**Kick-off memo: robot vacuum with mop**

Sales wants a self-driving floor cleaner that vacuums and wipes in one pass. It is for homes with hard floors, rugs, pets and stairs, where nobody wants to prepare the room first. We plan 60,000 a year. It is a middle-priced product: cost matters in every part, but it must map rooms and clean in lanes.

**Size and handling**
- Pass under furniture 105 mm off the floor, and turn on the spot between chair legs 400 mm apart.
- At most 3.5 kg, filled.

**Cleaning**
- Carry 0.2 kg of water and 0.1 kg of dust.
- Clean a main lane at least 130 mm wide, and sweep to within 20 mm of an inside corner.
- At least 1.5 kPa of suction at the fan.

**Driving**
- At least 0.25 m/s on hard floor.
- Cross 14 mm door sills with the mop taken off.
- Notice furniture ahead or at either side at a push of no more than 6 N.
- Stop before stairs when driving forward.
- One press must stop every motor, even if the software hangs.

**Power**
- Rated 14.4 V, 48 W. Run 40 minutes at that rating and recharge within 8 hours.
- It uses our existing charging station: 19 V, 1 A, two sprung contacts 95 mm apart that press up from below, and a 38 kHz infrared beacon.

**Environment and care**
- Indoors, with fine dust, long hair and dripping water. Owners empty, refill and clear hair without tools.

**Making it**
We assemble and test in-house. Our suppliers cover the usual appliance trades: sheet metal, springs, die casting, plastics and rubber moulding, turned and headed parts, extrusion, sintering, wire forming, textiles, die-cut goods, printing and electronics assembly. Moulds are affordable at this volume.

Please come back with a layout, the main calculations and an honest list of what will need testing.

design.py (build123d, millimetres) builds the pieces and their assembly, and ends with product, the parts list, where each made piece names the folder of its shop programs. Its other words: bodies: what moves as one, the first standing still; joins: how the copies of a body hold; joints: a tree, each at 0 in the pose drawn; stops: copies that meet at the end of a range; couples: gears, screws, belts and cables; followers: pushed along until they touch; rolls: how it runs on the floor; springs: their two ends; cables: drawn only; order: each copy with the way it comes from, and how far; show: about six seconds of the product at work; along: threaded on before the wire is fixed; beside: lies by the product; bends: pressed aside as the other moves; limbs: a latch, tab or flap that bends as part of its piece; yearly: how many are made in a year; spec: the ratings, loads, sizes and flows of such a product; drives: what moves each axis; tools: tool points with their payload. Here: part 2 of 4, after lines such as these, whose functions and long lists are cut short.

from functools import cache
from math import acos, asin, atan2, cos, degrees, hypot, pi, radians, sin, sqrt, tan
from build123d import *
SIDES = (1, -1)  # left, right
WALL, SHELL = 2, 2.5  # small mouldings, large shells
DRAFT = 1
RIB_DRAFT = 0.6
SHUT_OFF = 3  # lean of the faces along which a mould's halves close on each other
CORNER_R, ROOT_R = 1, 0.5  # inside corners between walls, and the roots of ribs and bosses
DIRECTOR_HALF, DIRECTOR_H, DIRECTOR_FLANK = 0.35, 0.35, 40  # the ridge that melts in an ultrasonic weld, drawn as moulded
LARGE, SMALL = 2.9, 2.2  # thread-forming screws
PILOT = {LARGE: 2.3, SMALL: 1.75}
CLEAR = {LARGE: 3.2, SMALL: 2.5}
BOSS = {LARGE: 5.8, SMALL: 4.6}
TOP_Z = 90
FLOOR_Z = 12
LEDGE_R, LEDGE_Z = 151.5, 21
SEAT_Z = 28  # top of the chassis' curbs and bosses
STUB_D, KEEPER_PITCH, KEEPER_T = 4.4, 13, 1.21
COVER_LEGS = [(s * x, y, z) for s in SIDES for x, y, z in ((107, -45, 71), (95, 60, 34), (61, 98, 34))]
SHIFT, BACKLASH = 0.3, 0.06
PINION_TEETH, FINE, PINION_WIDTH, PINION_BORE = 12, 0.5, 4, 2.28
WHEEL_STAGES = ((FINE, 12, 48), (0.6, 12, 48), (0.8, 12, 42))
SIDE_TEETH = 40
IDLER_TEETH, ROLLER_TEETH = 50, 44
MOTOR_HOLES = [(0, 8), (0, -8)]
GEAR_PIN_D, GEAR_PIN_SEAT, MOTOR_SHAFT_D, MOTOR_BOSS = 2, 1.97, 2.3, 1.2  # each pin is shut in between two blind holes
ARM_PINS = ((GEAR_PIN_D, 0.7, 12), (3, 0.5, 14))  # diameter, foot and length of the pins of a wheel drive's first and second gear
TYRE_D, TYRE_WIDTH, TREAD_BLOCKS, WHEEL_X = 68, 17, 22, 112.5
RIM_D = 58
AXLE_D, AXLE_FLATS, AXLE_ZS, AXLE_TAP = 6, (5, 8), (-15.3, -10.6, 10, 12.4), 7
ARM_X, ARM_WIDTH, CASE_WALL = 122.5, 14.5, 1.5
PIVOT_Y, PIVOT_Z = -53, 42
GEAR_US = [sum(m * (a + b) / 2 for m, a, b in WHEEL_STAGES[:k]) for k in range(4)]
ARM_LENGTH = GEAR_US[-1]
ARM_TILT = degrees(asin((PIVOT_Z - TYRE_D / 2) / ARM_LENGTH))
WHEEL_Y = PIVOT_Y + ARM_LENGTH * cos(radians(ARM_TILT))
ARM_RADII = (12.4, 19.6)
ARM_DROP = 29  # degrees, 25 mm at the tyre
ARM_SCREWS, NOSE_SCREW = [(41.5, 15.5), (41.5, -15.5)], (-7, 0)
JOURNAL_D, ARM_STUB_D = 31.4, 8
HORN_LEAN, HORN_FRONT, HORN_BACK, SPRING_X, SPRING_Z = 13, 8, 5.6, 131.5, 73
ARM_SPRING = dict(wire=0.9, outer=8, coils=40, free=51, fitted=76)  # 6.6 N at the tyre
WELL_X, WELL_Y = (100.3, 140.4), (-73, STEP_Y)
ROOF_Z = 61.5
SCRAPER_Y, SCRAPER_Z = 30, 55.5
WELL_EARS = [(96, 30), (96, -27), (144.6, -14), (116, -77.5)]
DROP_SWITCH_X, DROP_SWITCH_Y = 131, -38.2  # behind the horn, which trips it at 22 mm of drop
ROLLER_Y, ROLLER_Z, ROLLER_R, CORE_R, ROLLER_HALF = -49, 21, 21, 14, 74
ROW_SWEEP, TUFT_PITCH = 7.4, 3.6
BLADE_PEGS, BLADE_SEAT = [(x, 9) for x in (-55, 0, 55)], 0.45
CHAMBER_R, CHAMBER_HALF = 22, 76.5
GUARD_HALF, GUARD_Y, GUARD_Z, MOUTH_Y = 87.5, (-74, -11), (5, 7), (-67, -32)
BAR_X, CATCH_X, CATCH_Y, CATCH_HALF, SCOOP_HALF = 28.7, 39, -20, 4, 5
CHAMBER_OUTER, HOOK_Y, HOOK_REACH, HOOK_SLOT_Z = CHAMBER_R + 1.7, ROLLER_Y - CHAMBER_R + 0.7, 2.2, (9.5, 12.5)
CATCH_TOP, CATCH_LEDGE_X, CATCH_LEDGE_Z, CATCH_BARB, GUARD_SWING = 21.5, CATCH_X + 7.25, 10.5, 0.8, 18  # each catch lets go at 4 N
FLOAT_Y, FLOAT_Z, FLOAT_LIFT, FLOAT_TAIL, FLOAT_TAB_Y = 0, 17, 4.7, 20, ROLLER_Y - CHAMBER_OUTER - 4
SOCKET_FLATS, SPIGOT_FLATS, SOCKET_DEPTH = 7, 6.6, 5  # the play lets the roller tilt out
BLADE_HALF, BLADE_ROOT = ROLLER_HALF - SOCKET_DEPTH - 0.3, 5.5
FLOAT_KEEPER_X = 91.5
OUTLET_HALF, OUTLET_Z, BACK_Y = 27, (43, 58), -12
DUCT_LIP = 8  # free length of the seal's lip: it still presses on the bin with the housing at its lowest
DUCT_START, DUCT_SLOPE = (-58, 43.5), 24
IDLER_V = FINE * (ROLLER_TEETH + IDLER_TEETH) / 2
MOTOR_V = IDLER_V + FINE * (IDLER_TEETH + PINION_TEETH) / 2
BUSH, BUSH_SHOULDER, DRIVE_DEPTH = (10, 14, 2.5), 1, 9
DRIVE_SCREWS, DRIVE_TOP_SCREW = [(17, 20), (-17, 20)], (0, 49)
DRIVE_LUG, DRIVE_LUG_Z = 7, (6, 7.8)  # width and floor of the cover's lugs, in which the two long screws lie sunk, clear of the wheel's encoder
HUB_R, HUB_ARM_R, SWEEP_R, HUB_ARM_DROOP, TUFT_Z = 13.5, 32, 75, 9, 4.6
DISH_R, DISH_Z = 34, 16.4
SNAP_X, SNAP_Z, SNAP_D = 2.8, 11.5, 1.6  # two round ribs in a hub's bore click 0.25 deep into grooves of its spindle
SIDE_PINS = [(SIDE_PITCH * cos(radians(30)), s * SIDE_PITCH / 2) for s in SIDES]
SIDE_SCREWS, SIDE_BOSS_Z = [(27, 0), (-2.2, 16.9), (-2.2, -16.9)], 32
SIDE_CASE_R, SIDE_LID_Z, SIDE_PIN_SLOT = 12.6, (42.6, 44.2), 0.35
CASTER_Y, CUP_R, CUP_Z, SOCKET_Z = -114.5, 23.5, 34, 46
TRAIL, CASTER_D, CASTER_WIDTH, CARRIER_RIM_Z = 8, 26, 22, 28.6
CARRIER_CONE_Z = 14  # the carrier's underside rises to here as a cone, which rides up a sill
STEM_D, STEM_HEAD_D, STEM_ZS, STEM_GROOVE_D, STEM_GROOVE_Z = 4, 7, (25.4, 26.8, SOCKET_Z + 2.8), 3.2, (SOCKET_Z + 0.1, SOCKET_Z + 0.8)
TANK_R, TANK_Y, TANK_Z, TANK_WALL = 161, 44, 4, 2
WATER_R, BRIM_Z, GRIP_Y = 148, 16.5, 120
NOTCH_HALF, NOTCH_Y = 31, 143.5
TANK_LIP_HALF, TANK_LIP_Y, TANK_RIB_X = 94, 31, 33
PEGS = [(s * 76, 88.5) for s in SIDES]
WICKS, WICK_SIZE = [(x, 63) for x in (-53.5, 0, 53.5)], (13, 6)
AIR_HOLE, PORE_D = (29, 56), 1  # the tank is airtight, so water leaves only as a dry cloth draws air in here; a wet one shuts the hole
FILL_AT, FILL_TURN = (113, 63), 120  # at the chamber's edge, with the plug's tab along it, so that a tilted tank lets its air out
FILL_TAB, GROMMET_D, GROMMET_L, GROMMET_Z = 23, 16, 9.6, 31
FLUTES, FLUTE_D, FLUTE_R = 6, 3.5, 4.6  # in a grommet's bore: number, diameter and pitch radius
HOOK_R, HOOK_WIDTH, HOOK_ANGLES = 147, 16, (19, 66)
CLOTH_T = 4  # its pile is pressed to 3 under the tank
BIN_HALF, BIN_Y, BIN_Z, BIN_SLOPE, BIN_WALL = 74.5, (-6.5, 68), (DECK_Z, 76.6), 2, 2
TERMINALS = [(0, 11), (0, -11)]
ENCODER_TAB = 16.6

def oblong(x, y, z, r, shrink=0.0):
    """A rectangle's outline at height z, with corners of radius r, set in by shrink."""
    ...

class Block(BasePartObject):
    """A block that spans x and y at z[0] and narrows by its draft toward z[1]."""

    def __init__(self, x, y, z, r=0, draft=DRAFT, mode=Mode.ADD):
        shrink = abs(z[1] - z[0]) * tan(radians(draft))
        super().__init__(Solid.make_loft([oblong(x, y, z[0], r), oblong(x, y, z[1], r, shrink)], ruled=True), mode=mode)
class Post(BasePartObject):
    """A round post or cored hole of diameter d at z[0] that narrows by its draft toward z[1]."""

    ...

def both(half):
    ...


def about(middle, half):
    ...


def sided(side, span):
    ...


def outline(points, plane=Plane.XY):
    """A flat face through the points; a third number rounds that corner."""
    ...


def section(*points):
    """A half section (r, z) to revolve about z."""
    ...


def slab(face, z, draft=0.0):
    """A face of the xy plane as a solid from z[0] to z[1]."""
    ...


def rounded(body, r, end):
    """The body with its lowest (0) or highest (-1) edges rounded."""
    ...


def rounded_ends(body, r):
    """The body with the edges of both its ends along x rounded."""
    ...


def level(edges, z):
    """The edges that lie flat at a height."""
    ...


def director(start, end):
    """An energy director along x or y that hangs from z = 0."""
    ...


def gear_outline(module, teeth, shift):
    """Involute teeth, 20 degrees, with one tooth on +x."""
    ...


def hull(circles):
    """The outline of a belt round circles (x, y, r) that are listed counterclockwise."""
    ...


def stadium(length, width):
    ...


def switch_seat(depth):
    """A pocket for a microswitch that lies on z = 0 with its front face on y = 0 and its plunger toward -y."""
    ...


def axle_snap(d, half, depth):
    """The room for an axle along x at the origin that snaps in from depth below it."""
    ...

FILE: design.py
# ---------------------------------------------------------------- wheel modules
# An arm's own frame: the pivot at the origin, x toward the wheel, z outboard from the inboard face.

def arm_plan(inset):
    return hull([(0, 0, ARM_RADII[0] - inset), (ARM_LENGTH, 0, ARM_RADII[1] - inset)])


def make_arm_case():
    seam, corner = ARM_WIDTH / 2, CASE_WALL / 2
    shoulder, tail = WELL_X[0] + WALL + 0.7 - ARM_X, WELL_X[0] - 1.3 - ARM_X
    with BuildPart() as case:
        add(slab(arm_plan(0), (seam, 0), DRAFT))
        # the motor's sleeve is the inboard pivot
        Post(JOURNAL_D + 2.6, (CASE_WALL, shoulder), DRAFT)
        Post(JOURNAL_D + 0.05, (shoulder, tail), DRAFT)
        add(slab(arm_plan(0), (seam, CASE_WALL), -RIB_DRAFT) & Post(JOURNAL_D + 2.6, (CASE_WALL, seam), -SHUT_OFF, mode=Mode.PRIVATE))
        add(rounded(Post(28.2, (0, tail), -0.55, mode=Mode.PRIVATE), corner, -1), mode=Mode.SUBTRACT)
        add(rounded(slab(arm_plan(CASE_WALL), (seam, CASE_WALL), DRAFT), corner, 0), mode=Mode.SUBTRACT)
        add(slab(arm_plan(0.75), (seam - 1, seam)), mode=Mode.SUBTRACT)
        with Locations((ARM_LENGTH, 0)):  # seats of two 686 bearings
            Post(16.6, (CASE_WALL, -10.5), RIB_DRAFT)
            fillet(level(case.edges(Select.LAST), 0), corner)
            Post(16.6, (CASE_WALL, 4.3), DRAFT)
            fillet(level(case.edges(Select.LAST), CASE_WALL), corner)
            Post(11.4, (-5.5, -0.7), -DRAFT, mode=Mode.SUBTRACT)
            for floor, way in ((-5.5, -1), (-0.7, 1)):
                Post(12.96, (floor, floor + 2.8 * way), mode=Mode.SUBTRACT)
                Post(12.96, (floor + 2.8 * way, floor + 5 * way), -4, mode=Mode.SUBTRACT)
        with Locations((GEAR_US[2], 0)):
            Post(6, (1, -0.8), DRAFT)
        for u, top, (d, floor, _) in zip(GEAR_US[1:], (2, 4.8), ARM_PINS):
            with Locations((u, 0)):
                Post(d + 2.8, (top, 1), -RIB_DRAFT)
                Post(d - 0.03, (top, floor), mode=Mode.SUBTRACT)
        with Locations(*ARM_SCREWS, NOSE_SCREW):
            Post(BOSS[SMALL], (seam, 1), -RIB_DRAFT)
        with Locations(*ARM_SCREWS):
            Post(CLEAR[SMALL], (0, seam), -RIB_DRAFT, mode=Mode.SUBTRACT)
        with Locations(NOSE_SCREW):
            Post(PILOT[SMALL] + 0.1, (seam, 1), DRAFT, mode=Mode.SUBTRACT)
        Post(8.1, (-1, CASE_WALL), mode=Mode.SUBTRACT)
        with Locations(*MOTOR_HOLES):
            Post(2.3, (-1, CASE_WALL), mode=Mode.SUBTRACT)
    return case.part


def horn_back(height, drop=0):
    """How far the horn's rear face lies behind the pivot at a height above it."""
    lean = radians(drop - HORN_LEAN)
    return height * tan(lean) + HORN_BACK / cos(lean)


SPRING_EYE = (-HORN_FRONT + 3.1, SPRING_Z - PIVOT_Z)
SPRING_POST_Y = PIVOT_Y + SPRING_EYE[0] + ARM_SPRING["fitted"] - 2.4


def make_arm_cover(side):
    seam, floor, tip = ARM_WIDTH / 2, ARM_WIDTH - CASE_WALL, SPRING_EYE[1] + 3.5
    with BuildPart() as cover:
        add(slab(arm_plan(0), (seam, ARM_WIDTH), DRAFT))
        fillet(cover.edges().group_by(Axis.Z)[-1], 1.2)
        with BuildSketch(Plane.XY.offset(seam)):  # horn for spring, switch and stop
            with Locations(Rot(0, 0, ARM_TILT)):
                add(outline([(-HORN_FRONT, 8), (-HORN_FRONT, tip, 2), (horn_back(tip), tip, 2), (horn_back(8), 8)]))
                with Locations(SPRING_EYE):
                    Circle(1.2, mode=Mode.SUBTRACT)
        extrude(amount=3)
        add(rounded(slab(arm_plan(CASE_WALL), (seam, floor), DRAFT), CASE_WALL / 2, -1), mode=Mode.SUBTRACT)
        add(slab(arm_plan(0.85), (seam - 0.9, seam)) - slab(arm_plan(CASE_WALL), (seam - 1, seam)))
        with Locations(*ARM_SCREWS):
            Post(BOSS[SMALL] + 0.5, (seam - 1, seam), mode=Mode.SUBTRACT)
            Post(BOSS[SMALL] - 0.1, (seam, floor + 0.2), -RIB_DRAFT)
            Post(PILOT[SMALL], (seam, floor + 0.5), mode=Mode.SUBTRACT)
        Post(ARM_STUB_D, (floor + 1, WELL_X[1] + 1 - ARM_X), RIB_DRAFT)
        with Locations(NOSE_SCREW):
            Post(8.4, (seam, floor + 0.2), -RIB_DRAFT)
            Post(4.6, (seam + 2, ARM_WIDTH + 0.1), -DRAFT, mode=Mode.SUBTRACT)
            Post(CLEAR[SMALL], (seam, floor), mode=Mode.SUBTRACT)
        Post(4, (floor, WELL_X[1] - 0.5 - ARM_X), DRAFT, mode=Mode.SUBTRACT)
        with Locations((GEAR_US[2], 0)):
            Post(7, (floor + 1, ARM_WIDTH + 0.7), 20)
        for u, foot, (d, low, length) in zip(GEAR_US[1:], (8.5, 12.55), ARM_PINS):
            with Locations((u, 0)):
                Post(d + 2.8, (foot, floor + 0.2), -RIB_DRAFT)
                Post(d + 0.05, (foot, low + length + 0.1), mode=Mode.SUBTRACT)
                Post(d + 0.45, (foot, foot + 0.25), 45, mode=Mode.SUBTRACT)
        if side < 0:
            mirror(about=Plane.XZ, mode=Mode.REPLACE)
    return cover.part


def make_pinion():
    with BuildPart() as pinion:
        extrude(gear_outline(FINE, PINION_TEETH, SHIFT), PINION_WIDTH)
        Post(PINION_BORE, (0, PINION_WIDTH), mode=Mode.SUBTRACT)
    return pinion.part


def make_cluster(wheel, wheel_width, pinion, length, pin=GEAR_PIN_D):
    """A wheel (module, teeth) on z = 0 with the next stage's pinion on top.."""
    with BuildPart() as gear:
        extrude(gear_outline(*wheel, -SHIFT), wheel_width)
        extrude(gear_outline(*pinion, SHIFT), length)
        Post(pin + 0.1, (0, length), mode=Mode.SUBTRACT)
    return gear.part


def make_first_gear():
    return make_cluster(WHEEL_STAGES[0][::2], 2.5, WHEEL_STAGES[1][:2], 6.1)


def make_second_gear():
    return make_cluster(WHEEL_STAGES[1][::2], 3, WHEEL_STAGES[2][:2], 7.5, ARM_PINS[1][0])


def make_output_gear():
    with BuildPart() as gear:
        extrude(Pos(0, 0, 8.5) * gear_outline(*WHEEL_STAGES[2][::2], -SHIFT), 3.9)
        revolve(section((6.4, 12.4), (6.5, 10.6), (13, 10.6), (13.1, 12.4)), Axis.Z, mode=Mode.SUBTRACT)
        Post(10, (8.5, 5.2), DRAFT)
        Post(8.2, (5.2, 4.3))
        Post(6.05, (4, 13), mode=Mode.SUBTRACT)
        with BuildSketch(Plane.XY.offset(10)):
            RegularPolygon(4, 6, major_radius=False)
        extrude(amount=3, mode=Mode.SUBTRACT)
    return gear.part


def make_axle():
    """A hexagon at each end keys the output gear and the wheel.."""
    tip, shoulder, neck, top = AXLE_ZS
    with BuildPart() as axle:
        Post(AXLE_D, (neck, shoulder))
        for flats, z in zip(AXLE_FLATS, ((shoulder, tip), (neck, top))):
            with BuildSketch(Plane.XY.offset(z[0])):
                RegularPolygon(flats / 2, 6, major_radius=False)
            extrude(amount=z[1] - z[0])
        revolve(section((0, tip), (1.5, tip), (1.5, tip + AXLE_TAP), (1.25, tip + AXLE_TAP), (1.25, tip + AXLE_TAP + 1.5), (0, tip + AXLE_TAP + 2.25)), Axis.Z, mode=Mode.SUBTRACT)
    return axle.part


def make_wheel():
    """Its middle plane is z = 0; the dish opens toward +z and hides the arm's bearing boss."""
    r, half = RIM_D / 2, TYRE_WIDTH / 2
    with BuildPart() as wheel:
        revolve(section((1, -5.5), (r - 2, -5.5, CORNER_R), (r - 1.9, -half), (r - 0.2, -half), (r, -1.5), (r + 0.8, -1), (r + 0.8, 1), (r, 1.5), (r - 0.2, half), (r - 1.8, half),
                        (r - 2, -3.5, CORNER_R), (5.2, -3.5, CORNER_R), (5.1, -1.2), (4.1, -1.2), (4.1, -0.6), (1, -0.6)), Axis.Z)
        with BuildSketch():
            RegularPolygon(2.53, 6, major_radius=False)
        extrude(amount=-6, mode=Mode.SUBTRACT)
    return wheel.part


def make_tyre():
    r, half, pitch = RIM_D / 2, TYRE_WIDTH / 2, 360 / TREAD_BLOCKS
    with BuildPart() as tyre:
        for s in SIDES:
            Post(TYRE_D - 4.4, (0, s * half), DRAFT)
            with PolarLocations(0, TREAD_BLOCKS, pitch * (s < 0) / 2):
                Block((r + 1, TYRE_D / 2 + 1), both(3), (0, s * half))
        revolve(section((0, -half), (TYRE_D / 2 - 0.3, -half, 1.2), (TYRE_D / 2, 0), (TYRE_D / 2 - 0.3, half, 1.2), (0, half)), Axis.Z, mode=Mode.INTERSECT)
        revolve(section((0, -half), (r - 0.2, -half), (r, -1.5), (r + 0.8, -1), (r + 0.8, 1), (r, 1.5), (r - 0.2, half), (0, half)), Axis.Z, mode=Mode.SUBTRACT)
    return tyre.part


def arches():
    """The two openings of the left wheel housing that close the arm's saddles.."""
    flare = (PIVOT_Z - 10) * sin(radians(SHUT_OFF))
    return [Plane.YZ * slab(hull([(PIVOT_Y, PIVOT_Z, d / 2), (PIVOT_Y, 10, d / 2 + flare)]), about(x, 2.5)) for x, d in ((WELL_X[0] + 1, JOURNAL_D + 0.4), (WELL_X[1] - 1, ARM_STUB_D + 0.3))]


def make_wheel_housing(side):
    """Closes the well and the arm's saddles, stops the arm and carries its spring and switch.."""
    roof, slot_end = ROOF_Z - WALL, PIVOT_Y + horn_back(ROOF_Z - PIVOT_Z, ARM_DROP)
    leg_x, leg_y, leg_z = COVER_LEGS[0]

    def hump(inset):
        arch = Pos(0, WHEEL_Y, TYRE_D / 2) * drum(TYRE_D / 2 + 4 - inset, WELL_X)
        return arch & Block((WELL_X[0] + 0.9 + inset, ARM_X + 3 - inset), both(45), (roof - 1 - inset, 75), mode=Mode.PRIVATE)

    with BuildPart() as housing:
        Block(WELL_X, WELL_Y, (SEAT_Z, ROOF_Z), r=3, draft=RIB_DRAFT)
        add(hump(0))
        fillet(level(housing.edges(), ROOF_Z).filter_by(lambda edge: abs(edge.center().X - ARM_X - 3) < 0.5), CORNER_R)
        for x, y in WELL_EARS:
            near = min(max(x, WELL_X[0] + 1), WELL_X[1] - 1), max(y, WELL_Y[0] + 1)
            Block(about((x + near[0]) / 2, 3.6 + abs(x - near[0]) / 2), about((y + near[1]) / 2, 3.6 + abs(y - near[1]) / 2), (SEAT_Z, SEAT_Z + WALL), r=3, draft=0)
        room = Block((WELL_X[0] + WALL, WELL_X[1] - WALL), (WELL_Y[0] + WALL, WELL_Y[1] - WALL), (SEAT_Z, roof), r=1.5, draft=RIB_DRAFT, mode=Mode.PRIVATE)
        vault = hump(WALL - 0.4).solid()
        add([rounded(room, CORNER_R, -1), vault.fillet(CORNER_R, vault.edges().filter_by_position(Axis.Z, roof, TOP_Z))], mode=Mode.SUBTRACT)
        with Locations(*WELL_EARS):
            Post(CLEAR[LARGE], (SEAT_Z, SEAT_Z + WALL), mode=Mode.SUBTRACT)
        add(arches(), mode=Mode.SUBTRACT)
        Block((ARM_X + 4, WELL_X[1] - 1.5), about(WHEEL_Y, 0.8), (TYRE_D / 2 + ARM_RADII[1], roof + 0.5), draft=-RIB_DRAFT)
        Block((WELL_X[0] + 1, ARM_X), about(SCRAPER_Y, 0.9), (SCRAPER_Z, roof + 0.5), draft=-RIB_DRAFT)  # the bar behind the tyre scrapes its tread
        Block(about(SPRING_X - 0.25, 2.3), (PIVOT_Y - HORN_FRONT - 0.5, slot_end), (roof - 1, ROOF_Z + 1), draft=0, mode=Mode.SUBTRACT)
        add(Pos(DROP_SWITCH_X, DROP_SWITCH_Y, ROOF_Z) * switch_seat(0.5) & Block((0, 200), both(100), (ROOF_Z, 80), mode=Mode.PRIVATE))
        with Locations((SPRING_X, SPRING_POST_Y)):
            Post(3, (SPRING_Z + 4, ROOF_Z - 0.5), -DRAFT)
            Block(both(0.7), (0, 6), (SPRING_Z - 2, ROOF_Z - 0.5), draft=-DRAFT)
        with Locations((leg_x, leg_y)):
            Post(BOSS[LARGE], (leg_z, ROOF_Z - 0.5), -RIB_DRAFT)
            Post(PILOT[LARGE] + 0.1, (leg_z, ROOF_Z - 0.5), DRAFT, mode=Mode.SUBTRACT)
        if side < 0:
            mirror(about=Plane.YZ, mode=Mode.REPLACE)
    return housing.part


def make_encoder_board():
    with BuildPart() as board:
        with BuildSketch():
            Circle(14)
            add(outline([(0, -9), (ENCODER_TAB, -9, 1), (ENCODER_TAB, 9, 1), (0, 9)]))
            Circle(2, mode=Mode.SUBTRACT)
            with Locations(*TERMINALS):
                Circle(0.65, mode=Mode.SUBTRACT)
        extrude(amount=1)
    return board.part


# ---------------------------------------------------------------- main brush

def guard_plan(grow):
    x, (front, back) = GUARD_HALF + grow, GUARD_Y
    return outline([(s * a, b, 1 + grow) for s in SIDES for a, b in ((x - 9, front - grow), (x, front + 6 - grow / 2), (x, back + grow))[::s]])


def tunnel(r, half, foot, draft):
    """An arch over the roller, open or standing at the height foot."""
    arch = Plane.YZ * slab(hull([(ROLLER_Y, ROLLER_Z, r), (ROLLER_Y, ROLLER_Z - 30, r + 0.35)]), both(100))
    return arch & Block(both(half), both(100), (foot, 60), draft=draft, mode=Mode.PRIVATE)


def catch_hole(side):
    """The opening in the housing's deck for a catch of the guard; its floor is the ledge that the barb holds on."""
    return Block(sided(side, (CATCH_X + 0.25, CATCH_LEDGE_X + 3)), about(CATCH_Y, CATCH_HALF + 0.4), (CATCH_LEDGE_Z, 19), draft=-SHUT_OFF, mode=Mode.PRIVATE)


def swing_relief():
    """The room that the guard's front edge needs as it swings on its hooks."""
    y, z = ROLLER_Y - CHAMBER_R - 0.4, GUARD_Z[1]
    return Plane.YZ * slab(outline([(y + 1, z - tan(radians(GUARD_SWING + 2))), (y - 3, z + 3 * tan(radians(GUARD_SWING + 2))), (y - 3, z - 1)]), both(100))


def make_brush_housing():
    """Roller chamber, duct and hinge arms in one.."""
    foot, outer, deck = GUARD_Z[1], CHAMBER_OUTER, (FLOOR_Z + SHELL + FLOAT_TAIL * tan(radians(FLOAT_LIFT)), 18)
    back_wall, inner_back, corner = ROLLER_Y + outer, BACK_Y - 2.3, 0.8
    seat = lambda y: DUCT_START[1] + (y - DUCT_START[0]) * tan(radians(DUCT_SLOPE))
    with BuildPart() as housing:
        add(tunnel(outer, CHAMBER_HALF + WALL, FLOAT_Z, DRAFT))
        Block(both(CHAMBER_HALF + WALL), about(ROLLER_Y, outer + 0.05), (FLOAT_Z, foot), draft=RIB_DRAFT)
        for end in (foot, 35):  # pocket of the bearing cap
            cap = Block((-GUARD_HALF + 0.3, -CHAMBER_HALF), about(ROLLER_Y, 11.2), (FLOAT_Z, end), mode=Mode.PRIVATE)
            add(cap & Plane.YZ * slab(hull([(ROLLER_Y, ROLLER_Z, 11.3), (ROLLER_Y, -10, 14)]), both(100)))
        end_wall = housing.edges().filter_by_position(Axis.X, *about(-CHAMBER_HALF - WALL, 0.4)).filter_by_position(Axis.Y, *about(ROLLER_Y, 12))
        fillet(end_wall.filter_by_position(Axis.Z, foot + 1, 35).filter_by(lambda edge: edge.bounding_box().size.Y < 23), ROOT_R)
        for end in (foot, 66):  # back plate
            Block(both(CHAMBER_HALF - 0.5), (inner_back, BACK_Y), (FLOAT_Z, end), draft=0.55)
        Block(both(CHAMBER_HALF), (back_wall - 1, BACK_Y - 1), deck, draft=0)
        fillet([edge for z in deck for edge in level(housing.edges(Select.NEW), z) if edge.length > CHAMBER_HALF], corner)
        duct = Plane.YZ * slab(outline([(DUCT_START[0], FLOAT_Z), DUCT_START, (BACK_Y - 1.2, seat(BACK_Y - 1.2)), (BACK_Y - 1.2, FLOAT_Z)]), both(40))
        add(duct & Block(both(OUTLET_HALF + 4), (DUCT_START[0], 0), (FLOAT_Z, 70), draft=RIB_DRAFT, mode=Mode.PRIVATE))
        fillet(housing.edges(Select.NEW).filter_by(lambda edge: abs(edge.center().X) > OUTLET_HALF), ROOT_R)
        for s in SIDES:
            Block(sided(s, (CHAMBER_HALF - 2, GUARD_HALF - 1)), (back_wall + 2, BACK_Y), deck, draft=0)
            Block(sided(s, (CHAMBER_HALF - 2.6, CHAMBER_HALF - 1)), (back_wall - 1, BACK_Y - 1), (FLOAT_Z, 24), draft=RIB_DRAFT)  # ribs between chamber, back plate and arm
            Block(sided(s, (CHAMBER_HALF - 2, GUARD_HALF - 2)), (back_wall + 2.35, BACK_Y - 0.3), (FLOAT_Z, 23.6), draft=RIB_DRAFT)
            cell = Block(sided(s, (CHAMBER_HALF - 0.9, GUARD_HALF - 4.1)), (back_wall + 4.1, inner_back - 0.1), (deck[1], 24), r=1.2, draft=-RIB_DRAFT, mode=Mode.PRIVATE)
            add(rounded(cell, corner, 0), mode=Mode.SUBTRACT)
            for end in (deck[0], 24):
                Block(sided(s, (GUARD_HALF - 4, GUARD_HALF - 0.5)), (back_wall + 2, FLOAT_Y + FLOAT_TAIL), (FLOAT_Z, end))
            with Locations(Plane.YZ * Pos(FLOAT_Y, FLOAT_Z)):
                Post(STUB_D, sided(s, (GUARD_HALF - 2, FLOAT_KEEPER_X + 3)))
            Block(about(s * 56, 1.5), (FLOAT_TAB_Y, ROLLER_Y - outer + 1), (FLOAT_Z, FLOAT_Z + SHELL), draft=0)  # lower stop
            for x in ((CATCH_X - 1.9, CATCH_X - 0.15), (CATCH_LEDGE_X - 0.1, CATCH_LEDGE_X + 2.4)):  # walls that place and hold the guard's catch
                Block(sided(s, x), (back_wall - 1, BACK_Y - 1), (FLOAT_Z, foot + 1), draft=RIB_DRAFT)
        for y, z in DRIVE_SCREWS:
            boss = Plane.YZ * slab(hull([(ROLLER_Y + y, ROLLER_Z + z, 2.2), (ROLLER_Y + y, ROLLER_Z + 8, 2.45)]), (CHAMBER_HALF - 10, CHAMBER_HALF))
            add(boss & Block((CHAMBER_HALF - 9, 90), both(100), (ROLLER_Z, 60), mode=Mode.PRIVATE))
        Block((CHAMBER_HALF, 100), (-100, back_wall + 1), (0, 70), draft=0, mode=Mode.SUBTRACT)
        chamber = tunnel(CHAMBER_R, CHAMBER_HALF + 0.3, foot - 1, RIB_DRAFT).solid()
        add(chamber.fillet(corner, chamber.faces().sort_by(Axis.X)[0].edges().filter_by_position(Axis.Z, foot, TOP_Z)), mode=Mode.SUBTRACT)
        add(tunnel(CHAMBER_R, 90, foot - 1, 0) & Block((70, 90), both(100), (0, 70), draft=0, mode=Mode.PRIVATE), mode=Mode.SUBTRACT)
        pocket = Plane.YZ * slab(hull([(ROLLER_Y, ROLLER_Z, 9.1), (ROLLER_Y, -10, 9.5)]), both(100))
        add(rounded_ends(pocket & Block((-GUARD_HALF + WALL + 0.2, -70), both(100), (foot - 1, 40), draft=RIB_DRAFT, mode=Mode.PRIVATE), ROOT_R), mode=Mode.SUBTRACT)
        trough = Plane.YZ * slab(outline([(-54.5, 30), (-55, 70), (inner_back + 0.52, 70), (inner_back + 0.26, OUTLET_Z[0]), (-28, 19), (-40, 19)]), both(40))
        add(rounded_ends(trough & Block(both(OUTLET_HALF + 1.2), both(100), (FLOAT_Z, 70), draft=-RIB_DRAFT, mode=Mode.PRIVATE), corner), mode=Mode.SUBTRACT)
        hollow = Plane.YZ * slab(outline([(back_wall + 0.2, 10), (back_wall + 0.4, 20), (inner_back - 0.4, 38, 0.6), (inner_back - 0.05, 10)]), both(40))
        add(rounded_ends(hollow & Block(both(OUTLET_HALF + 1.6), both(100), (10, 45), mode=Mode.PRIVATE), ROOT_R), mode=Mode.SUBTRACT)
        add(Plane.XZ * Block(both(OUTLET_HALF), OUTLET_Z, (-BACK_Y - 1, -inner_back + 0.5), r=3, draft=0, mode=Mode.PRIVATE), mode=Mode.SUBTRACT)
        for s in SIDES:  # holes for the guard's catches and hooks
            add(catch_hole(s), mode=Mode.SUBTRACT)
            Block(about(s * BAR_X, 3), about(ROLLER_Y - CHAMBER_R, 3), HOOK_SLOT_Z, draft=0, mode=Mode.SUBTRACT)
        add(swing_relief(), mode=Mode.SUBTRACT)
        under_deck = housing.edges().filter_by_position(Axis.Z, foot + 3, deck[0] + 0.1).filter_by_position(Axis.Y, back_wall - 0.5, inner_back + 0.3)
        fillet(under_deck.filter_by(lambda edge: edge.length > 5 and abs(abs(edge.center().X) - CATCH_X + 1.8) < 0.3), corner)
        with Locations(*[Plane.YZ * Pos(ROLLER_Y + y, ROLLER_Z + z) for y, z in DRIVE_SCREWS]):
            Post(PILOT[SMALL], (CHAMBER_HALF, CHAMBER_HALF - 7), mode=Mode.SUBTRACT)
    return housing.part


DUCT_COVER_LENGTH = (BACK_Y - 1.9 - DUCT_START[0]) / cos(radians(DUCT_SLOPE))


def make_duct_cover():
    """It lies on z = 0 from y = 0 and has a rib inside each wall of the duct.."""
    with BuildPart() as cover:
        Block(both(OUTLET_HALF + 3.8), (0, DUCT_COVER_LENGTH), (0, 1.6), r=1, draft=0)
        for s in SIDES:
            Block(sided(s, (OUTLET_HALF + 0.2, OUTLET_HALF + 1.4)), (8, DUCT_COVER_LENGTH - 4), (0, -1.5), draft=0)
        seam = [(s * (OUTLET_HALF + 2.6), y) for s in SIDES for y in (DUCT_COVER_LENGTH - 1, 1.6)[::s]]
        add([director(*ends) for ends in zip(seam, seam[1:])])
    return cover.part


def make_duct_gasket():
    """A thin flared lip along +z with a collar that buttons into the housing's outlet."""
    x, y = both(OUTLET_HALF), both((OUTLET_Z[1] - OUTLET_Z[0]) / 2)
    sleeve = lambda *rings: Solid.make_loft([oblong(x, y, z, 3, inset) for z, inset in rings], ruled=True)
    with BuildPart() as gasket:
        add([sleeve((-3.2, 0.3), (-1.85, -0.5)), sleeve((-1.85, 0.02), (0, 0.02)), sleeve((0, -1), (8.6, -5.1))])
        add(sleeve((-3.2, 1.5), (0.8, 1.2), (0.9, -0.7), (8.6, -4.4)), mode=Mode.SUBTRACT)
        split(bisect_by=Plane.XY.offset(DUCT_LIP), keep=Keep.BOTTOM)
    return gasket.part


# The roller drive's own frame: the roller's axis on z, which points outboard from the chamber's end; y is up.

def drive_outline(inset):
    return hull([(0, 0, 13.9 - inset), (0, IDLER_V + 11.5, 15.9 - inset)])


def make_drive_case():
    foot = GUARD_Z[1] - ROLLER_Z
    with BuildPart() as case:
        add(slab(hull([(0, 0, CHAMBER_OUTER), (0, -30, CHAMBER_OUTER + 0.1)]), (0, WALL), DRAFT))
        Block(both(30), (foot, 60), (0, WALL), mode=Mode.INTERSECT)
        add(DRIVE.inverse() * swing_relief(), mode=Mode.SUBTRACT)
        add(slab(drive_outline(0), (0, DRIVE_DEPTH), DRAFT))
        add(slab(drive_outline(1.6), (WALL, DRIVE_DEPTH), -RIB_DRAFT), mode=Mode.SUBTRACT)
        with Locations(*DRIVE_SCREWS):
            Post(6, (0, WALL), DRAFT)
            Post(5.2, (DRIVE_DEPTH, 1), -DRAFT)
            Post(CLEAR[SMALL], (0, DRIVE_DEPTH), -RIB_DRAFT, mode=Mode.SUBTRACT)
            Block(both(DRIVE_LUG), both(DRIVE_LUG / 2 + 0.05), (DRIVE_LUG_Z[0], DRIVE_DEPTH), draft=-DRAFT, mode=Mode.SUBTRACT)  # notches for the cover's lugs
        with Locations(DRIVE_TOP_SCREW):
            Post(BOSS[SMALL] + 0.2, (0, DRIVE_DEPTH), DRAFT)
            Post(PILOT[SMALL] + 0.1, (DRIVE_DEPTH, 1.4), DRAFT, mode=Mode.SUBTRACT)
        Post(17, (1, 3.5))
        Post(BUSH[1] - 2.4, (0, WALL), mode=Mode.SUBTRACT)
        Post(BUSH[1] - 0.07, (BUSH_SHOULDER, 3), mode=Mode.SUBTRACT)
        Post(BUSH[1] - 0.07, (3, 3.5), -20, mode=Mode.SUBTRACT)
        with Locations((0, IDLER_V)):
            Post(5, (1, 3.7))
            Post(GEAR_PIN_SEAT, (3.7, 0.9), mode=Mode.SUBTRACT)
        with Locations((0, MOTOR_V)):
            Post(8.1, (0, WALL), mode=Mode.SUBTRACT)
            with Locations(*[p[::-1] for p in MOTOR_HOLES]):
                Post(2.3, (0, WALL), mode=Mode.SUBTRACT)
    return case.part


def make_drive_cover():
    lugs, lug_z = hull([(*p, DRIVE_LUG / 2) for p in DRIVE_SCREWS]), (DRIVE_DEPTH, DRIVE_LUG_Z[0])
    with BuildPart() as cover:
        with BuildSketch(Plane.XY.offset(DRIVE_DEPTH)):
            add([drive_outline(0.1), lugs])
            with Locations(DRIVE_TOP_SCREW):
                Circle(2.8)
        extrude(amount=1.8)
        add(slab(drive_outline(1.65), (8.2, DRIVE_DEPTH)) - slab(drive_outline(2.7), (8.2, DRIVE_DEPTH)))
        add(slab(lugs, lug_z, DRAFT) - slab(drive_outline(1.75), lug_z, -DRAFT))
        with Locations(*DRIVE_SCREWS):
            Post(4.5, (DRIVE_LUG_Z[1], 11), -DRAFT, mode=Mode.SUBTRACT)
            Post(CLEAR[SMALL], DRIVE_LUG_Z, mode=Mode.SUBTRACT)
        with Locations(DRIVE_TOP_SCREW):
            Post(5.8, (8, DRIVE_DEPTH), mode=Mode.SUBTRACT)
            Post(CLEAR[SMALL], (8, 11), mode=Mode.SUBTRACT)
        Post(9.6, (10, 12.9))  # seat of a 683 bearing
        Post(6.96, (DRIVE_DEPTH, 11.6), mode=Mode.SUBTRACT)
        Post(5.6, (11, 11.9), mode=Mode.SUBTRACT)
        with Locations((0, IDLER_V)):
            Post(5, (8.1, 11.9))
            Post(GEAR_PIN_D + 0.05, (8, 11), mode=Mode.SUBTRACT)
    return cover.part


def make_idler():
    with BuildPart() as gear:
        extrude(gear_outline(FINE, IDLER_TEETH, -SHIFT), 3.9)
        revolve(section((3, 3.9), (3.1, 2), (9.6, 2), (9.7, 3.9)), Axis.Z, mode=Mode.SUBTRACT)
        Post(GEAR_PIN_D + 0.1, (0, 4), mode=Mode.SUBTRACT)
    return gear.part


def make_roller_gear():
    """Its square spigot drives the roller, and ends in a lead-in."""
    straight = -6.8
    root, tip = both(SPIGOT_FLATS / 2), both(SPIGOT_FLATS / 2 + (straight + 1.5) * tan(radians(RIB_DRAFT)))
    with BuildPart() as gear:
        extrude(Pos(0, 0, 3.9) * gear_outline(FINE, ROLLER_TEETH, SHIFT), 3.9)
        revolve(section((3, 7.8), (3.1, 5.9), (8.4, 5.9), (8.5, 7.8)), Axis.Z, mode=Mode.SUBTRACT)
        Post(9.9, (3.9, -1.5))
        Post(4.2, (7.8, 8.6))
        Post(3, (8.6, 11.5))
        with Locations(Rot(0, 0, 45)):
            Block(root, root, (-1.5, straight), draft=RIB_DRAFT)
            Block(tip, tip, (straight, straight - 1.6), draft=14)
        Post(3.4, (straight - 1.6, 5.5), RIB_DRAFT, mode=Mode.SUBTRACT)
    return gear.part


def make_roller_bush():
    return make_ring(*BUSH)


def row_y(x):
    return ROW_SWEEP * cos(pi * x / ROLLER_HALF)


def row_band(half, length):
    """The plan of a row of bristles, which sweeps toward the middle."""
    xs = [length * k / 8 for k in range(-8, 9)]
    near, far = ([(x, row_y(x) + s * half) for x in xs] for s in SIDES)
    face = Face(Wire([Edge.make_spline([Vector(*p) for p in near]), Edge.make_line(near[-1], far[-1]), Edge.make_spline([Vector(*p) for p in far]), Edge.make_line(far[0], near[0])]))
    return Solid.extrude(face, (0, 0, 20))


def drum(r, x):
    return Solid.make_cylinder(r, x[1] - x[0], Plane.YZ.offset(x[0]).rotated((180, 0, 0)))


def half_drum(r, half):
    return drum(r, both(half + 1)) & Block(both(half), both(r + 1), (0, r + 1), draft=RIB_DRAFT, mode=Mode.PRIVATE)


def make_roller_half():
    """Two are welded face to face on z = 0 and hold the blades and the idle pin between them."""
    inside, socket = CORE_R - 2.2, both(SOCKET_FLATS / 2)
    with BuildPart() as half:
        add(half_drum(CORE_R, ROLLER_HALF))
        add(half_drum(inside, ROLLER_HALF - WALL), mode=Mode.SUBTRACT)
        room = drum(CORE_R - 1.2, both(ROLLER_HALF - 0.5))
        for x, y in BLADE_PEGS:  # ribs
            add(Block(about(x, 0.7), both(CORE_R), (0, CORE_R), draft=-RIB_DRAFT, mode=Mode.PRIVATE) & room)
            for s in SIDES:
                add(Pos(x, s * y) * Post(4, (0, CORE_R), -RIB_DRAFT, mode=Mode.PRIVATE) & room)
        for x in (ROLLER_HALF - 12, -ROLLER_HALF + 10):
            add(Block(about(x, 0.9), both(CORE_R), (0, CORE_R), draft=-RIB_DRAFT, mode=Mode.PRIVATE) & room)
        add(Block((ROLLER_HALF - SOCKET_DEPTH, ROLLER_HALF - 1), both(7.5), (0, CORE_R), draft=-RIB_DRAFT, mode=Mode.PRIVATE) & room)  # hub of the socket
        for s in SIDES:
            Block(both(BLADE_HALF + 0.1), sided(s, (5.3, CORE_R + 1)), (-1, BLADE_SEAT), draft=0, mode=Mode.SUBTRACT)
        with Locations(*BLADE_PEGS):
            Post(2.9, (BLADE_SEAT, -0.4))
        for s in SIDES:
            with Locations((s * (ROLLER_HALF - 1), 9)):
                Post(1.1, (0, -1))
            with Locations((s * (ROLLER_HALF - 1), -9)):
                Post(1.2, (0, 1.2), mode=Mode.SUBTRACT)
        for x, y in ((ROLLER_HALF - 1, (6.3, 7.6)), (ROLLER_HALF - 1, (10.4, 13)), (1 - ROLLER_HALF, (2.4, 7.6)), (1 - ROLLER_HALF, (10.4, 13)), *[(x, (0.8, 4.6)) for x, _ in BLADE_PEGS]):
            add(director((x, y[0]), (x, y[1])))
        with Locations(Plane.YZ * Rot(0, 0, 45)):
            Block(socket, socket, (ROLLER_HALF - SOCKET_DEPTH - 1, ROLLER_HALF), draft=0, mode=Mode.SUBTRACT)
            Block(socket, socket, (ROLLER_HALF - 0.7, ROLLER_HALF), draft=-30, mode=Mode.SUBTRACT)
        add(drum(1.52, (-ROLLER_HALF, -ROLLER_HALF + 14)), mode=Mode.SUBTRACT)
        add(row_band(2, ROLLER_HALF - 1.5) - drum(CORE_R - 0.7, both(80)), mode=Mode.SUBTRACT)
    return half.part


def make_bristle_row():
    count = int((ROLLER_HALF - 3) / TUFT_PITCH)
    with BuildPart() as row:
        add(row_band(1.9, ROLLER_HALF - 1.7) & (drum(CORE_R + 0.4, both(80)) - drum(CORE_R - 0.7, both(80))))
        with Locations(*[Pos(x, 0) * Rot(-degrees(asin(row_y(x) / CORE_R)), 0, 0) for k in range(-count, count + 1) if abs(abs(x := k * TUFT_PITCH) - BAR_X) > 2.7]):
            Post(2.4, (CORE_R - 0.2, ROLLER_R - 0.1), -4)
    return row.part

def make_blade():
    with BuildPart() as blade:
        with BuildSketch():
            with Locations((0, (ROLLER_R + BLADE_ROOT) / 2)):
                RectangleRounded(2 * BLADE_HALF, ROLLER_R - BLADE_ROOT, 0.5)
            with Locations(*[(s * BAR_X, ROLLER_R) for s in SIDES]):
                RectangleRounded(4, 2 * (ROLLER_R - CORE_R - 0.3), 0.5, mode=Mode.SUBTRACT)
            with Locations(*BLADE_PEGS):
                Circle(1.5, mode=Mode.SUBTRACT)
        extrude(amount=1)
    return blade.part


def make_bearing_cap():
    """Holds a 683 bearing at the roller's idle end."""
    foot = GUARD_Z[1] - ROLLER_Z
    plan = lambda inset: hull([(0, 0, 9 - inset), (0, -30, 9.3 - inset)]) & outline([(-20, foot + inset), (20, foot + inset), (20, 20), (-20, 20)])
    with BuildPart() as cap:
        add(slab(plan(0).face(), (0, 8), RIB_DRAFT))
        add(slab(plan(1.6).face(), (1.6, 8), -RIB_DRAFT), mode=Mode.SUBTRACT)
        Post(10.2, (1, 6), RIB_DRAFT)
        Post(6.96, (2, 6), mode=Mode.SUBTRACT)
        Post(5, (0, 2), mode=Mode.SUBTRACT)
    return cap.part


def catch_profile(side, points, half=CATCH_HALF):
    return Plane.XZ * slab(outline([(side * (CATCH_X + x), z) for x, z in points]), about(-CATCH_Y, half))


def catch_taper(x, top):
    """Above the guard's plate a catch narrows, and the steel that forms its inside with it.."""
    return Block(x, about(CATCH_Y, CATCH_HALF), (GUARD_Z[1], top), draft=SHUT_OFF, mode=Mode.PRIVATE)


def make_guard():
    low, high = GUARD_Z
    with BuildPart() as guard:
        add(slab(guard_plan(0), GUARD_Z))
        chamfer(guard.edges().group_by(Axis.Z)[0], 0.8)
        Block(both(81), (MOUTH_Y[1], GUARD_Y[1] - 1.5), (low, low - 1), r=1, draft=20)
        Block(both(CHAMBER_HALF), MOUTH_Y, (low - 2, high), r=1, draft=0, mode=Mode.SUBTRACT)
        for s in SIDES:
            Block(about(s * BAR_X, 0.8), (MOUTH_Y[0] - 3, MOUTH_Y[1] + 1), (low - 1, low + 1), draft=0)
            # front hook, over a window that frees it; it reaches 1.4 into its slot, and the guard swings on it
            tip, sill = HOOK_Y - HOOK_REACH, HOOK_SLOT_Z[0] + 0.05
            Block(about(s * BAR_X, 2.6), (tip - 0.1, HOOK_Y), (low - 1, high), draft=0, mode=Mode.SUBTRACT)
            hook = outline([(HOOK_Y, high - 0.5), (HOOK_Y, sill), (tip, sill), (tip, sill + 1.2), (HOOK_Y, sill + 1.9), (HOOK_Y + 1.3, sill + 1.9), (HOOK_Y + 1.6, high - 0.5)])
            add(Plane.YZ * slab(hook, about(s * BAR_X, 2.4)) & Block(about(s * BAR_X, 2.4), both(100), (high - 0.5, 20), mode=Mode.PRIVATE))
            # a rib between the housing's chamber and back plate places it fore and aft
            Block(about(s * 70, 0.9), (ROLLER_Y + CHAMBER_OUTER + 0.1, BACK_Y - 2.4), (high, high + 2.4), draft=2)
            Block(about(s * 70, 0.8), (ROLLER_Y + CHAMBER_OUTER + 0.2, BACK_Y - 2.5), (high + 2.4, high + 3.2), draft=25)
            # thumb catch: a sprung U with a barb on its free leg, whose end is a tab in a finger scoop
            add(catch_profile(s, [(11, low - 2), (11, low + 1), (20, low - 1), (20, low - 2)], SCOOP_HALF), mode=Mode.SUBTRACT)
            Block(sided(s, (CATCH_X + 2, CATCH_X + 11.5)), about(CATCH_Y, SCOOP_HALF), (low - 2, high), draft=0, mode=Mode.SUBTRACT)
            barb, ledge, tab = CATCH_LEDGE_X + CATCH_BARB - CATCH_X, CATCH_LEDGE_Z + 0.05, low - 1.8
            catch = catch_profile(s, [(0, high - 0.5), (0.2, CATCH_TOP), (6.9, CATCH_TOP), (7, ledge + 3.6), (barb, ledge + 0.6), (barb, ledge), (7.05, ledge), (6.95, tab),
                                      (5.3, tab), (5.05, CATCH_TOP - 1.8), (2.2, CATCH_TOP - 1.8), (2, high - 0.5)])
            add(catch & (Block(both(100), about(CATCH_Y, CATCH_HALF), (tab, high), draft=0, mode=Mode.PRIVATE) + catch_taper(both(100), CATCH_TOP + 1)))
    return guard.part


def make_guard_lip():
    """A rubber section along x that trails on the floor behind the roller."""
    y, z = MOUTH_Y[1], GUARD_Z[0] - 1
    with BuildPart() as lip:
        with BuildSketch(Plane.YZ):
            add(outline([(y + 2.5, z), (y + 0.2, z), (y - 3.3, 0.7), (y - 2.6, 0), (y + 0.7, z - 1.1), (y + 2.5, z - 1.1)]))
        extrude(amount=CHAMBER_HALF - 6, both=True)
    return lip.part


# ---------------------------------------------------------------- side brushes

def side_plan(inset):
    return hull([(*p, SIDE_CASE_R - inset) for p in ((0, 0), *SIDE_PINS[::-1])])


def make_side_case():
    top = SIDE_LID_Z[0]
    with BuildPart() as case:
        add(slab(side_plan(0), (top, SEAT_Z), RIB_DRAFT))
        with Locations(*SIDE_SCREWS):
            Post(7.4, (top, SIDE_BOSS_Z), RIB_DRAFT)
        add(slab(side_plan(CASE_WALL), (top, SEAT_Z + CASE_WALL), RIB_DRAFT), mode=Mode.SUBTRACT)
        with Locations(*SIDE_SCREWS):
            Post(CLEAR[LARGE], (SIDE_BOSS_Z, top), -RIB_DRAFT, mode=Mode.SUBTRACT)
        Post(10.6, (SEAT_Z + 1, DISH_Z), RIB_DRAFT)
        Post(9.4, (SEAT_Z + 1, SEAT_Z + 1.9))
        Post(7.2, (SEAT_Z + 2, DISH_Z), RIB_DRAFT, mode=Mode.SUBTRACT)
        for place, shoulder in zip(SIDE_PINS, (33.5, 29.9)):
            with Locations(place):
                Post(4.2, (SEAT_Z + 1, shoulder), RIB_DRAFT)
                Post(4.4, (SEAT_Z + 0.5, SEAT_Z - 2))
                Post(GEAR_PIN_SEAT, (shoulder, 27.2), mode=Mode.SUBTRACT)
    return case.part


def make_side_cover():
    under, top = SIDE_LID_Z
    hole, shoulders, floor = GEAR_PIN_D + 0.05, (40.7, 37.1), 43.3
    with BuildPart() as cover:
        with BuildSketch(Plane.XY.offset(under)):
            add(side_plan(0))
            with Locations(*SIDE_SCREWS):
                Circle(3.7)
                Circle(CLEAR[LARGE] / 2, mode=Mode.SUBTRACT)
        extrude(amount=top - under)
        add(slab(side_plan(CASE_WALL + 0.1), (under - 1, under)) - slab(side_plan(CASE_WALL + 1.2), (under - 1, under)))
        for place, shoulder in zip(SIDE_PINS, shoulders):
            with Locations(place):
                Post(4.2, (under + 0.5, shoulder), RIB_DRAFT)
        with Locations(Pos(*SIDE_PINS[0]) * Rot(0, 0, 90)):  # the first gear's pin, which the case holds deepest, ends in a slot that points at the other pin
            add(slab(stadium(hole + SIDE_PIN_SLOT, hole), (shoulders[0], floor)), mode=Mode.SUBTRACT)
        with Locations(SIDE_PINS[1]):
            Post(hole, (shoulders[1], floor), mode=Mode.SUBTRACT)
        Post(8.1, SIDE_LID_Z, mode=Mode.SUBTRACT)
        with Locations(*MOTOR_HOLES):
            Post(2.3, SIDE_LID_Z, mode=Mode.SUBTRACT)
    return cover.part


def make_side_cluster():
    return make_cluster((FINE, SIDE_TEETH), 3, (FINE, PINION_TEETH), 6.9)


def make_side_spindle():
    """The last gear of a side drive with its journal and square.."""
    with BuildPart() as spindle:
        extrude(Pos(0, 0, 30) * gear_outline(FINE, SIDE_TEETH, -SHIFT), 3)
        Post(7, (30, 16), RIB_DRAFT)
        Block(both(2.3), both(2.3), (16, 9), r=0.5, draft=RIB_DRAFT)
        with Locations(*[Plane.XZ * Pos(s * SNAP_X, SNAP_Z) for s in SIDES]):  # grooves for the hub's ribs
            Post(SNAP_D + 0.1, both(3), mode=Mode.SUBTRACT)
        Post(3.8, (33, 19.5), DRAFT, mode=Mode.SUBTRACT)
        Post(1.8, (9, 18), DRAFT, mode=Mode.SUBTRACT)
    return spindle.part


HUB_ARMS = [Rot(0, 0, 90 + 120 * k) * Pos(HUB_ARM_R, 0, TUFT_Z) for k in range(3)]
TUFT_HOLES, TUFT_D, TUFT_ROOT = [arm * Rot(0, 90 + HUB_ARM_DROOP, 0) for arm in HUB_ARMS], 2.2, 8


def hub_parting(r):
    return TUFT_Z + (HUB_ARM_R - r) * tan(radians(HUB_ARM_DROOP))


def side_hub_blank():
    foot, top = 5.2, 16
    with BuildPart() as hub:
        revolve(section((0, foot), (HUB_R - 2.6, foot), (HUB_R, hub_parting(HUB_R) - 0.3, 1.5), (HUB_R - 0.3, top - 0.5), (0, top - 0.5)), Axis.Z)
        arm = Solid.make_loft([Plane.YZ.offset(-back) * oblong(both(width / 2), about(hub_parting(HUB_ARM_R - back) - TUFT_Z, 2.15), 0, 1.6) for back, width in ((21.5, 9.5), (0, 5))], ruled=True)
        with Locations(*HUB_ARMS):
            add(arm)
        revolve(section((4.3, top), (4.4, foot + 2.4), (HUB_R - 3, foot + 2.4), (HUB_R - 2, foot + 3.6), (HUB_R - 1.8, top)), Axis.Z, mode=Mode.SUBTRACT)
        Post(8.6, (top - 1, top))
        Block(both(2.35), both(2.35), (top, foot + 2.4), draft=RIB_DRAFT, mode=Mode.SUBTRACT)
        with Locations(*[Plane.XZ * Pos(s * SNAP_X, SNAP_Z) for s in SIDES]):
            Post(SNAP_D, both(1.8))
    return hub.part


def make_side_hub():
    blank = side_hub_blank()
    with BuildPart() as hub:
        add(blank)
        with Locations(*TUFT_HOLES):
            Post(TUFT_D, (1, -TUFT_ROOT), mode=Mode.SUBTRACT)
    return hub.part


def make_tuft():
    """A bundle of nylon bristles that leaves its arm at the origin along +x and fans out on the floor."""
    rows = ((0.6, -0.1, 1.1, 1.1), (6, -1.4, 1.6, 1), (18, -3.1, 2.8, 0.9), (SWEEP_R - HUB_ARM_R, -3.8, 5.5, 0.7))
    with BuildPart() as tuft:
        add(Solid.make_loft([Plane.YZ.offset(x) * Pos(0, z) * Wire([Edge.make_ellipse(wide + 0.05, high + 0.02)]) for x, z, wide, high in rows], ruled=True))
        with Locations(Rot(0, 90 + HUB_ARM_DROOP, 0)):
            Post(TUFT_D + 0.08, (1, -TUFT_ROOT + 0.3))
    return tuft.part


# ---------------------------------------------------------------- caster

def make_caster_carrier():
    r, foot, top, axle = CUP_R - 1.1, 8, CARRIER_RIM_Z, CASTER_D / 2
    half = CASTER_WIDTH / 2 + 0.5
    skin = lambda t: Solid.revolve(section((0, foot + t), (r - 12, foot + t), (r - 0.3 - t, CARRIER_CONE_Z + 0.6 * t, 5 - t), (r - t, top), (0, top)), 360, Axis.Z)
    with BuildPart() as carrier:
        add(skin(0) - skin(1.6))
        pocket_y = (-r - 5, -TRAIL + axle + 0.8)
        add(Block(both(half + 1.5), (pocket_y[0], pocket_y[1] + 1.5), (top, foot), r=5.5, draft=-RIB_DRAFT, mode=Mode.PRIVATE) & skin(0.5))
        add(Block(both(17.2), about(-TRAIL, 3.1), (axle + 3.2, foot), r=1, draft=-DRAFT, mode=Mode.PRIVATE) & skin(0.5))
        add(rounded(Block(both(half), pocket_y, (top - 1.8, foot - 1), r=4, draft=-RIB_DRAFT, mode=Mode.PRIVATE), CORNER_R, -1), mode=Mode.SUBTRACT)
        add(Pos(0, -TRAIL, axle) * axle_snap(3, 15.3, 5.2), mode=Mode.SUBTRACT)
        Post(8.6, (top, CUP_Z), DRAFT)
        fillet(level(carrier.edges(Select.LAST), top), CORNER_R)
        Post(STEM_D - 0.06, (top - 2, CUP_Z), mode=Mode.SUBTRACT)
    return carrier.part


def make_caster_wheel():
    r, half = CASTER_D / 2, CASTER_WIDTH / 2
    with BuildPart() as wheel:
        with BuildSketch(Plane.XZ):
            with BuildLine():
                ThreePointArc((r - 2.6, -half), (r, 0), (r - 2.6, half))
                Polyline((r - 2.6, half), (1.75, half), (1.58, 0), (1.75, -half), (r - 2.6, -half))
            make_face()
        revolve(axis=Axis.Z)
        for s in SIDES:
            revolve(section((3.3, s * half), (3.5, s, CORNER_R), (r - 3.6, s, CORNER_R), (r - 3.4, s * half)), Axis.Z, mode=Mode.SUBTRACT)
    return wheel.part


def make_caster_stem():
    (foot, neck, tip), (low, high), r = STEM_ZS, STEM_GROOVE_Z, STEM_D / 2
    with BuildPart() as stem:
        revolve(section((0, foot), (STEM_HEAD_D / 2, foot, 0.4), (STEM_HEAD_D / 2, neck), (r, neck), (r, low), (STEM_GROOVE_D / 2, low), (STEM_GROOVE_D / 2, high),
                        (r, high), (r, tip - 0.4), (r - 0.4, tip), (0, tip)), Axis.Z)
    return stem.part


# ---------------------------------------------------------------- water tank and cloth

def segment(r, notch_y, inset, z, draft):
    """The part of a disc behind the tank's front edge, notched at the tail."""
    disc = Post(2 * (r - inset), z, draft, mode=Mode.PRIVATE) & Block(both(200), (TANK_Y + inset, 200), z, draft=draft, mode=Mode.PRIVATE)
    return disc - Block(both(NOTCH_HALF + inset), (notch_y - inset, 200), z, r=2 + inset, draft=-draft, mode=Mode.PRIVATE)


def grip_room():
    """The finger recess under the tank's tail."""
    return rounded(Block(both(NOTCH_HALF - 1.2), (GRIP_Y, NOTCH_Y - TANK_WALL), (TANK_Z, BRIM_Z - TANK_WALL), r=1.3, mode=Mode.PRIVATE), CORNER_R, -1)


def grip_window():
    """The opening over the ledge that a finger hooks to pull the tank off.."""
    z = (TANK_Z + TANK_WALL, BRIM_Z + 1)
    return Block(both(15.1), (NOTCH_Y - 7.1, NOTCH_Y), z, draft=-SHUT_OFF, mode=Mode.PRIVATE) & Block(both(20), (GRIP_Y, NOTCH_Y - TANK_WALL), z, draft=-DRAFT, mode=Mode.PRIVATE)


def make_tank_tray():
    floor, top = TANK_Z + TANK_WALL, LEDGE_Z - TANK_WALL
    with BuildPart() as tray:
        add(segment(TANK_R, NOTCH_Y, 0, (TANK_Z, BRIM_Z), RIB_DRAFT))
        add(rounded(segment(TANK_R, NOTCH_Y, TANK_WALL, (floor, BRIM_Z), -RIB_DRAFT), CORNER_R, 0), mode=Mode.SUBTRACT)
        add([segment(WATER_R, GRIP_Y, 0, (TANK_Z, top), RIB_DRAFT), Block(both(NOTCH_HALF + 0.5), (GRIP_Y - 0.8, NOTCH_Y - 0.8), (floor, BRIM_Z), mode=Mode.PRIVATE)])
        fillet(level(tray.edges(Select.NEW), floor), ROOT_R)
        add(rounded(segment(WATER_R, GRIP_Y, TANK_WALL, (floor, top), -RIB_DRAFT), CORNER_R, 0), mode=Mode.SUBTRACT)
        outside, inside = (segment(WATER_R, GRIP_Y, TANK_WALL / 2 - s * DIRECTOR_HALF, (top, top + DIRECTOR_H), s * DIRECTOR_FLANK) for s in SIDES)
        add(outside - inside)  # an energy director runs all round the water chamber
        add([grip_room(), grip_window()], mode=Mode.SUBTRACT)
        Block(both(15), (NOTCH_Y - 7, NOTCH_Y - 1), (TANK_Z, floor), draft=0)
        add(slab(outline([(-TANK_LIP_HALF, TANK_Y + 1), (-TANK_LIP_HALF, TANK_LIP_Y, 8), (TANK_LIP_HALF, TANK_LIP_Y, 8), (TANK_LIP_HALF, TANK_Y + 1)]), (TANK_Z, TANK_Z + 1.5)))
        fillet(level(tray.edges(), TANK_Z + 1.5).sort_by(Axis.Y)[-1], CORNER_R)
        for x in both(TANK_RIB_X):
            add(Plane.YZ * slab(outline([(TANK_Y + 1, TANK_Z + 1), (TANK_LIP_Y + 1, TANK_Z + 1), (TANK_Y + 1, TANK_Z + 4.4)]), about(x, 0.7)))
        with Locations(*PEGS):
            Post(19.6, (floor - 0.5, top), DRAFT)
            fillet(level(tray.edges(Select.LAST), floor), CORNER_R)
            Post(16, (TANK_Z, top - 1.6), DRAFT, mode=Mode.SUBTRACT)
            fillet(level(tray.edges(Select.LAST), top - 1.6), CORNER_R)
            Post(27, (TANK_Z, TANK_Z + 0.5), mode=Mode.SUBTRACT)
        with Locations(*WICKS):
            add(slab(stadium(WICK_SIZE[0] + 3, WICK_SIZE[1] + 3), (floor - 0.5, floor + 2.4)))
            add(slab(stadium(*WICK_SIZE), (TANK_Z, floor + 1)), mode=Mode.SUBTRACT)
        with Locations(*WICKS, AIR_HOLE):  # one pore feeds each wick
            Post(PORE_D, (TANK_Z, floor + 3), mode=Mode.SUBTRACT)
    return tray.part


def make_tank_top():
    under = LEDGE_Z - TANK_WALL
    with BuildPart() as top:
        add(segment(WATER_R, GRIP_Y, 0.15, (under, LEDGE_Z), 0))
        add(segment(WATER_R, GRIP_Y, TANK_WALL - 0.05, (under - 1.5, under), 0) - segment(WATER_R, GRIP_Y, TANK_WALL + 1.2, (under - 1.5, under), 0))
        with Locations(*PEGS):
            Post(11, (LEDGE_Z, LEDGE_Z + 8.5), DRAFT)
            chamfer(top.edges().group_by(Axis.Z)[-1], 0.8)
            Post(7.6, (under, LEDGE_Z + 6.8), DRAFT, mode=Mode.SUBTRACT)
        with Locations(Pos(*FILL_AT) * Rot(0, 0, FILL_TURN)):  # filler, with a finger scoop under the end of the plug's tab
            pocket = lambda grow: hull([(0, 0, 13 + grow), (FILL_TAB + 4, 0, 10 + grow)])
            add(slab(pocket(1.6), (under, under - 2.6)))
            with Locations((FILL_TAB + 4, 0)):
                Post(20.6, (under - 2.6, under - 5.4))
                Post(17.4, (LEDGE_Z - 2.6, LEDGE_Z - 5.6), mode=Mode.SUBTRACT)
            add(slab(pocket(0), (LEDGE_Z, LEDGE_Z - 2.6)), mode=Mode.SUBTRACT)
            Post(14, (LEDGE_Z, under - 3), mode=Mode.SUBTRACT)
    return top.part


def make_fill_plug():
    with BuildPart() as plug:  # airtight, with a pull tab
        revolve(section((0, 2), (11, 2, 0.6), (11, 0), (7.3, 0), (7.3, -2.2), (7.7, -2.6), (6.4, -4.6), (5, -4.6), (4.8, 0), (0, 0)), Axis.Z)
        Block((8, FILL_TAB), both(6), (0, 1.3), r=3, draft=0)
        Block((FILL_TAB - 2.2, FILL_TAB - 0.8), both(3), (1.3, 2), r=0.5, draft=0)
    return plug.part


def make_wick():
    with BuildPart() as wick:
        add(slab(stadium(WICK_SIZE[0] + 0.4, WICK_SIZE[1] + 0.4), (0, 4)))
    return wick.part


def make_grommet():
    with BuildPart() as grommet:  # a bead in its bore grips the tank's peg
        revolve(section((6.2, 0), (8.25, 0), (8.15, GROMMET_L, CORNER_R), (5.7, GROMMET_L), (5.6, 4.4), (5.3, 3.6), (5.3, 1.6)), Axis.Z)
        with PolarLocations(FLUTE_R, FLUTES):  # flutes let the air out of the blind socket as the peg enters
            Post(FLUTE_D, (0, GROMMET_L), mode=Mode.SUBTRACT)
    return grommet.part


def make_hook_strip():
    half = (HOOK_ANGLES[1] - HOOK_ANGLES[0]) / 2
    with BuildPart() as strip:
        with BuildSketch():
            SlotArc(Edge.make_circle(HOOK_R, start_angle=90 - half, end_angle=90 + half), HOOK_WIDTH)
        extrude(amount=1)
    return strip.part


def make_cloth():
    with BuildPart() as cloth:
        with BuildSketch():
            Circle(TANK_R)
            add(outline([(-200, TANK_Y), (-TANK_LIP_HALF - 8, TANK_Y, 2), (-TANK_LIP_HALF - 8, TANK_LIP_Y - 5, 5), (TANK_LIP_HALF + 8, TANK_LIP_Y - 5, 5), (TANK_LIP_HALF + 8, TANK_Y, 2),
                         (200, TANK_Y), (200, 200), (NOTCH_HALF, 200), (NOTCH_HALF, NOTCH_Y, 3), (-NOTCH_HALF, NOTCH_Y, 3), (-NOTCH_HALF, 200), (-200, 200)]), mode=Mode.INTERSECT)
        extrude(amount=CLOTH_T)
    return cloth.part


def make_cloth_pocket():
    """Sewn along three sides; it slips over the tank's lip."""
    with BuildPart() as pocket:
        Block(both(TANK_LIP_HALF + 8), (TANK_LIP_Y - 5, TANK_Y - 1), (0, 1), r=5, draft=0)
    return pocket.part


# ---------------------------------------------------------------- bin and air path

def bin_skin(inset, bottom):
    tub = Block(both(BIN_HALF - inset), (BIN_Y[0] + inset, BIN_Y[1] - inset), (BIN_Z[1], bottom), r=6 - inset, draft=BIN_SLOPE, mode=Mode.PRIVATE)
    return tub.solid().fillet(3 - inset, tub.edges().group_by(Axis.Z)[0])
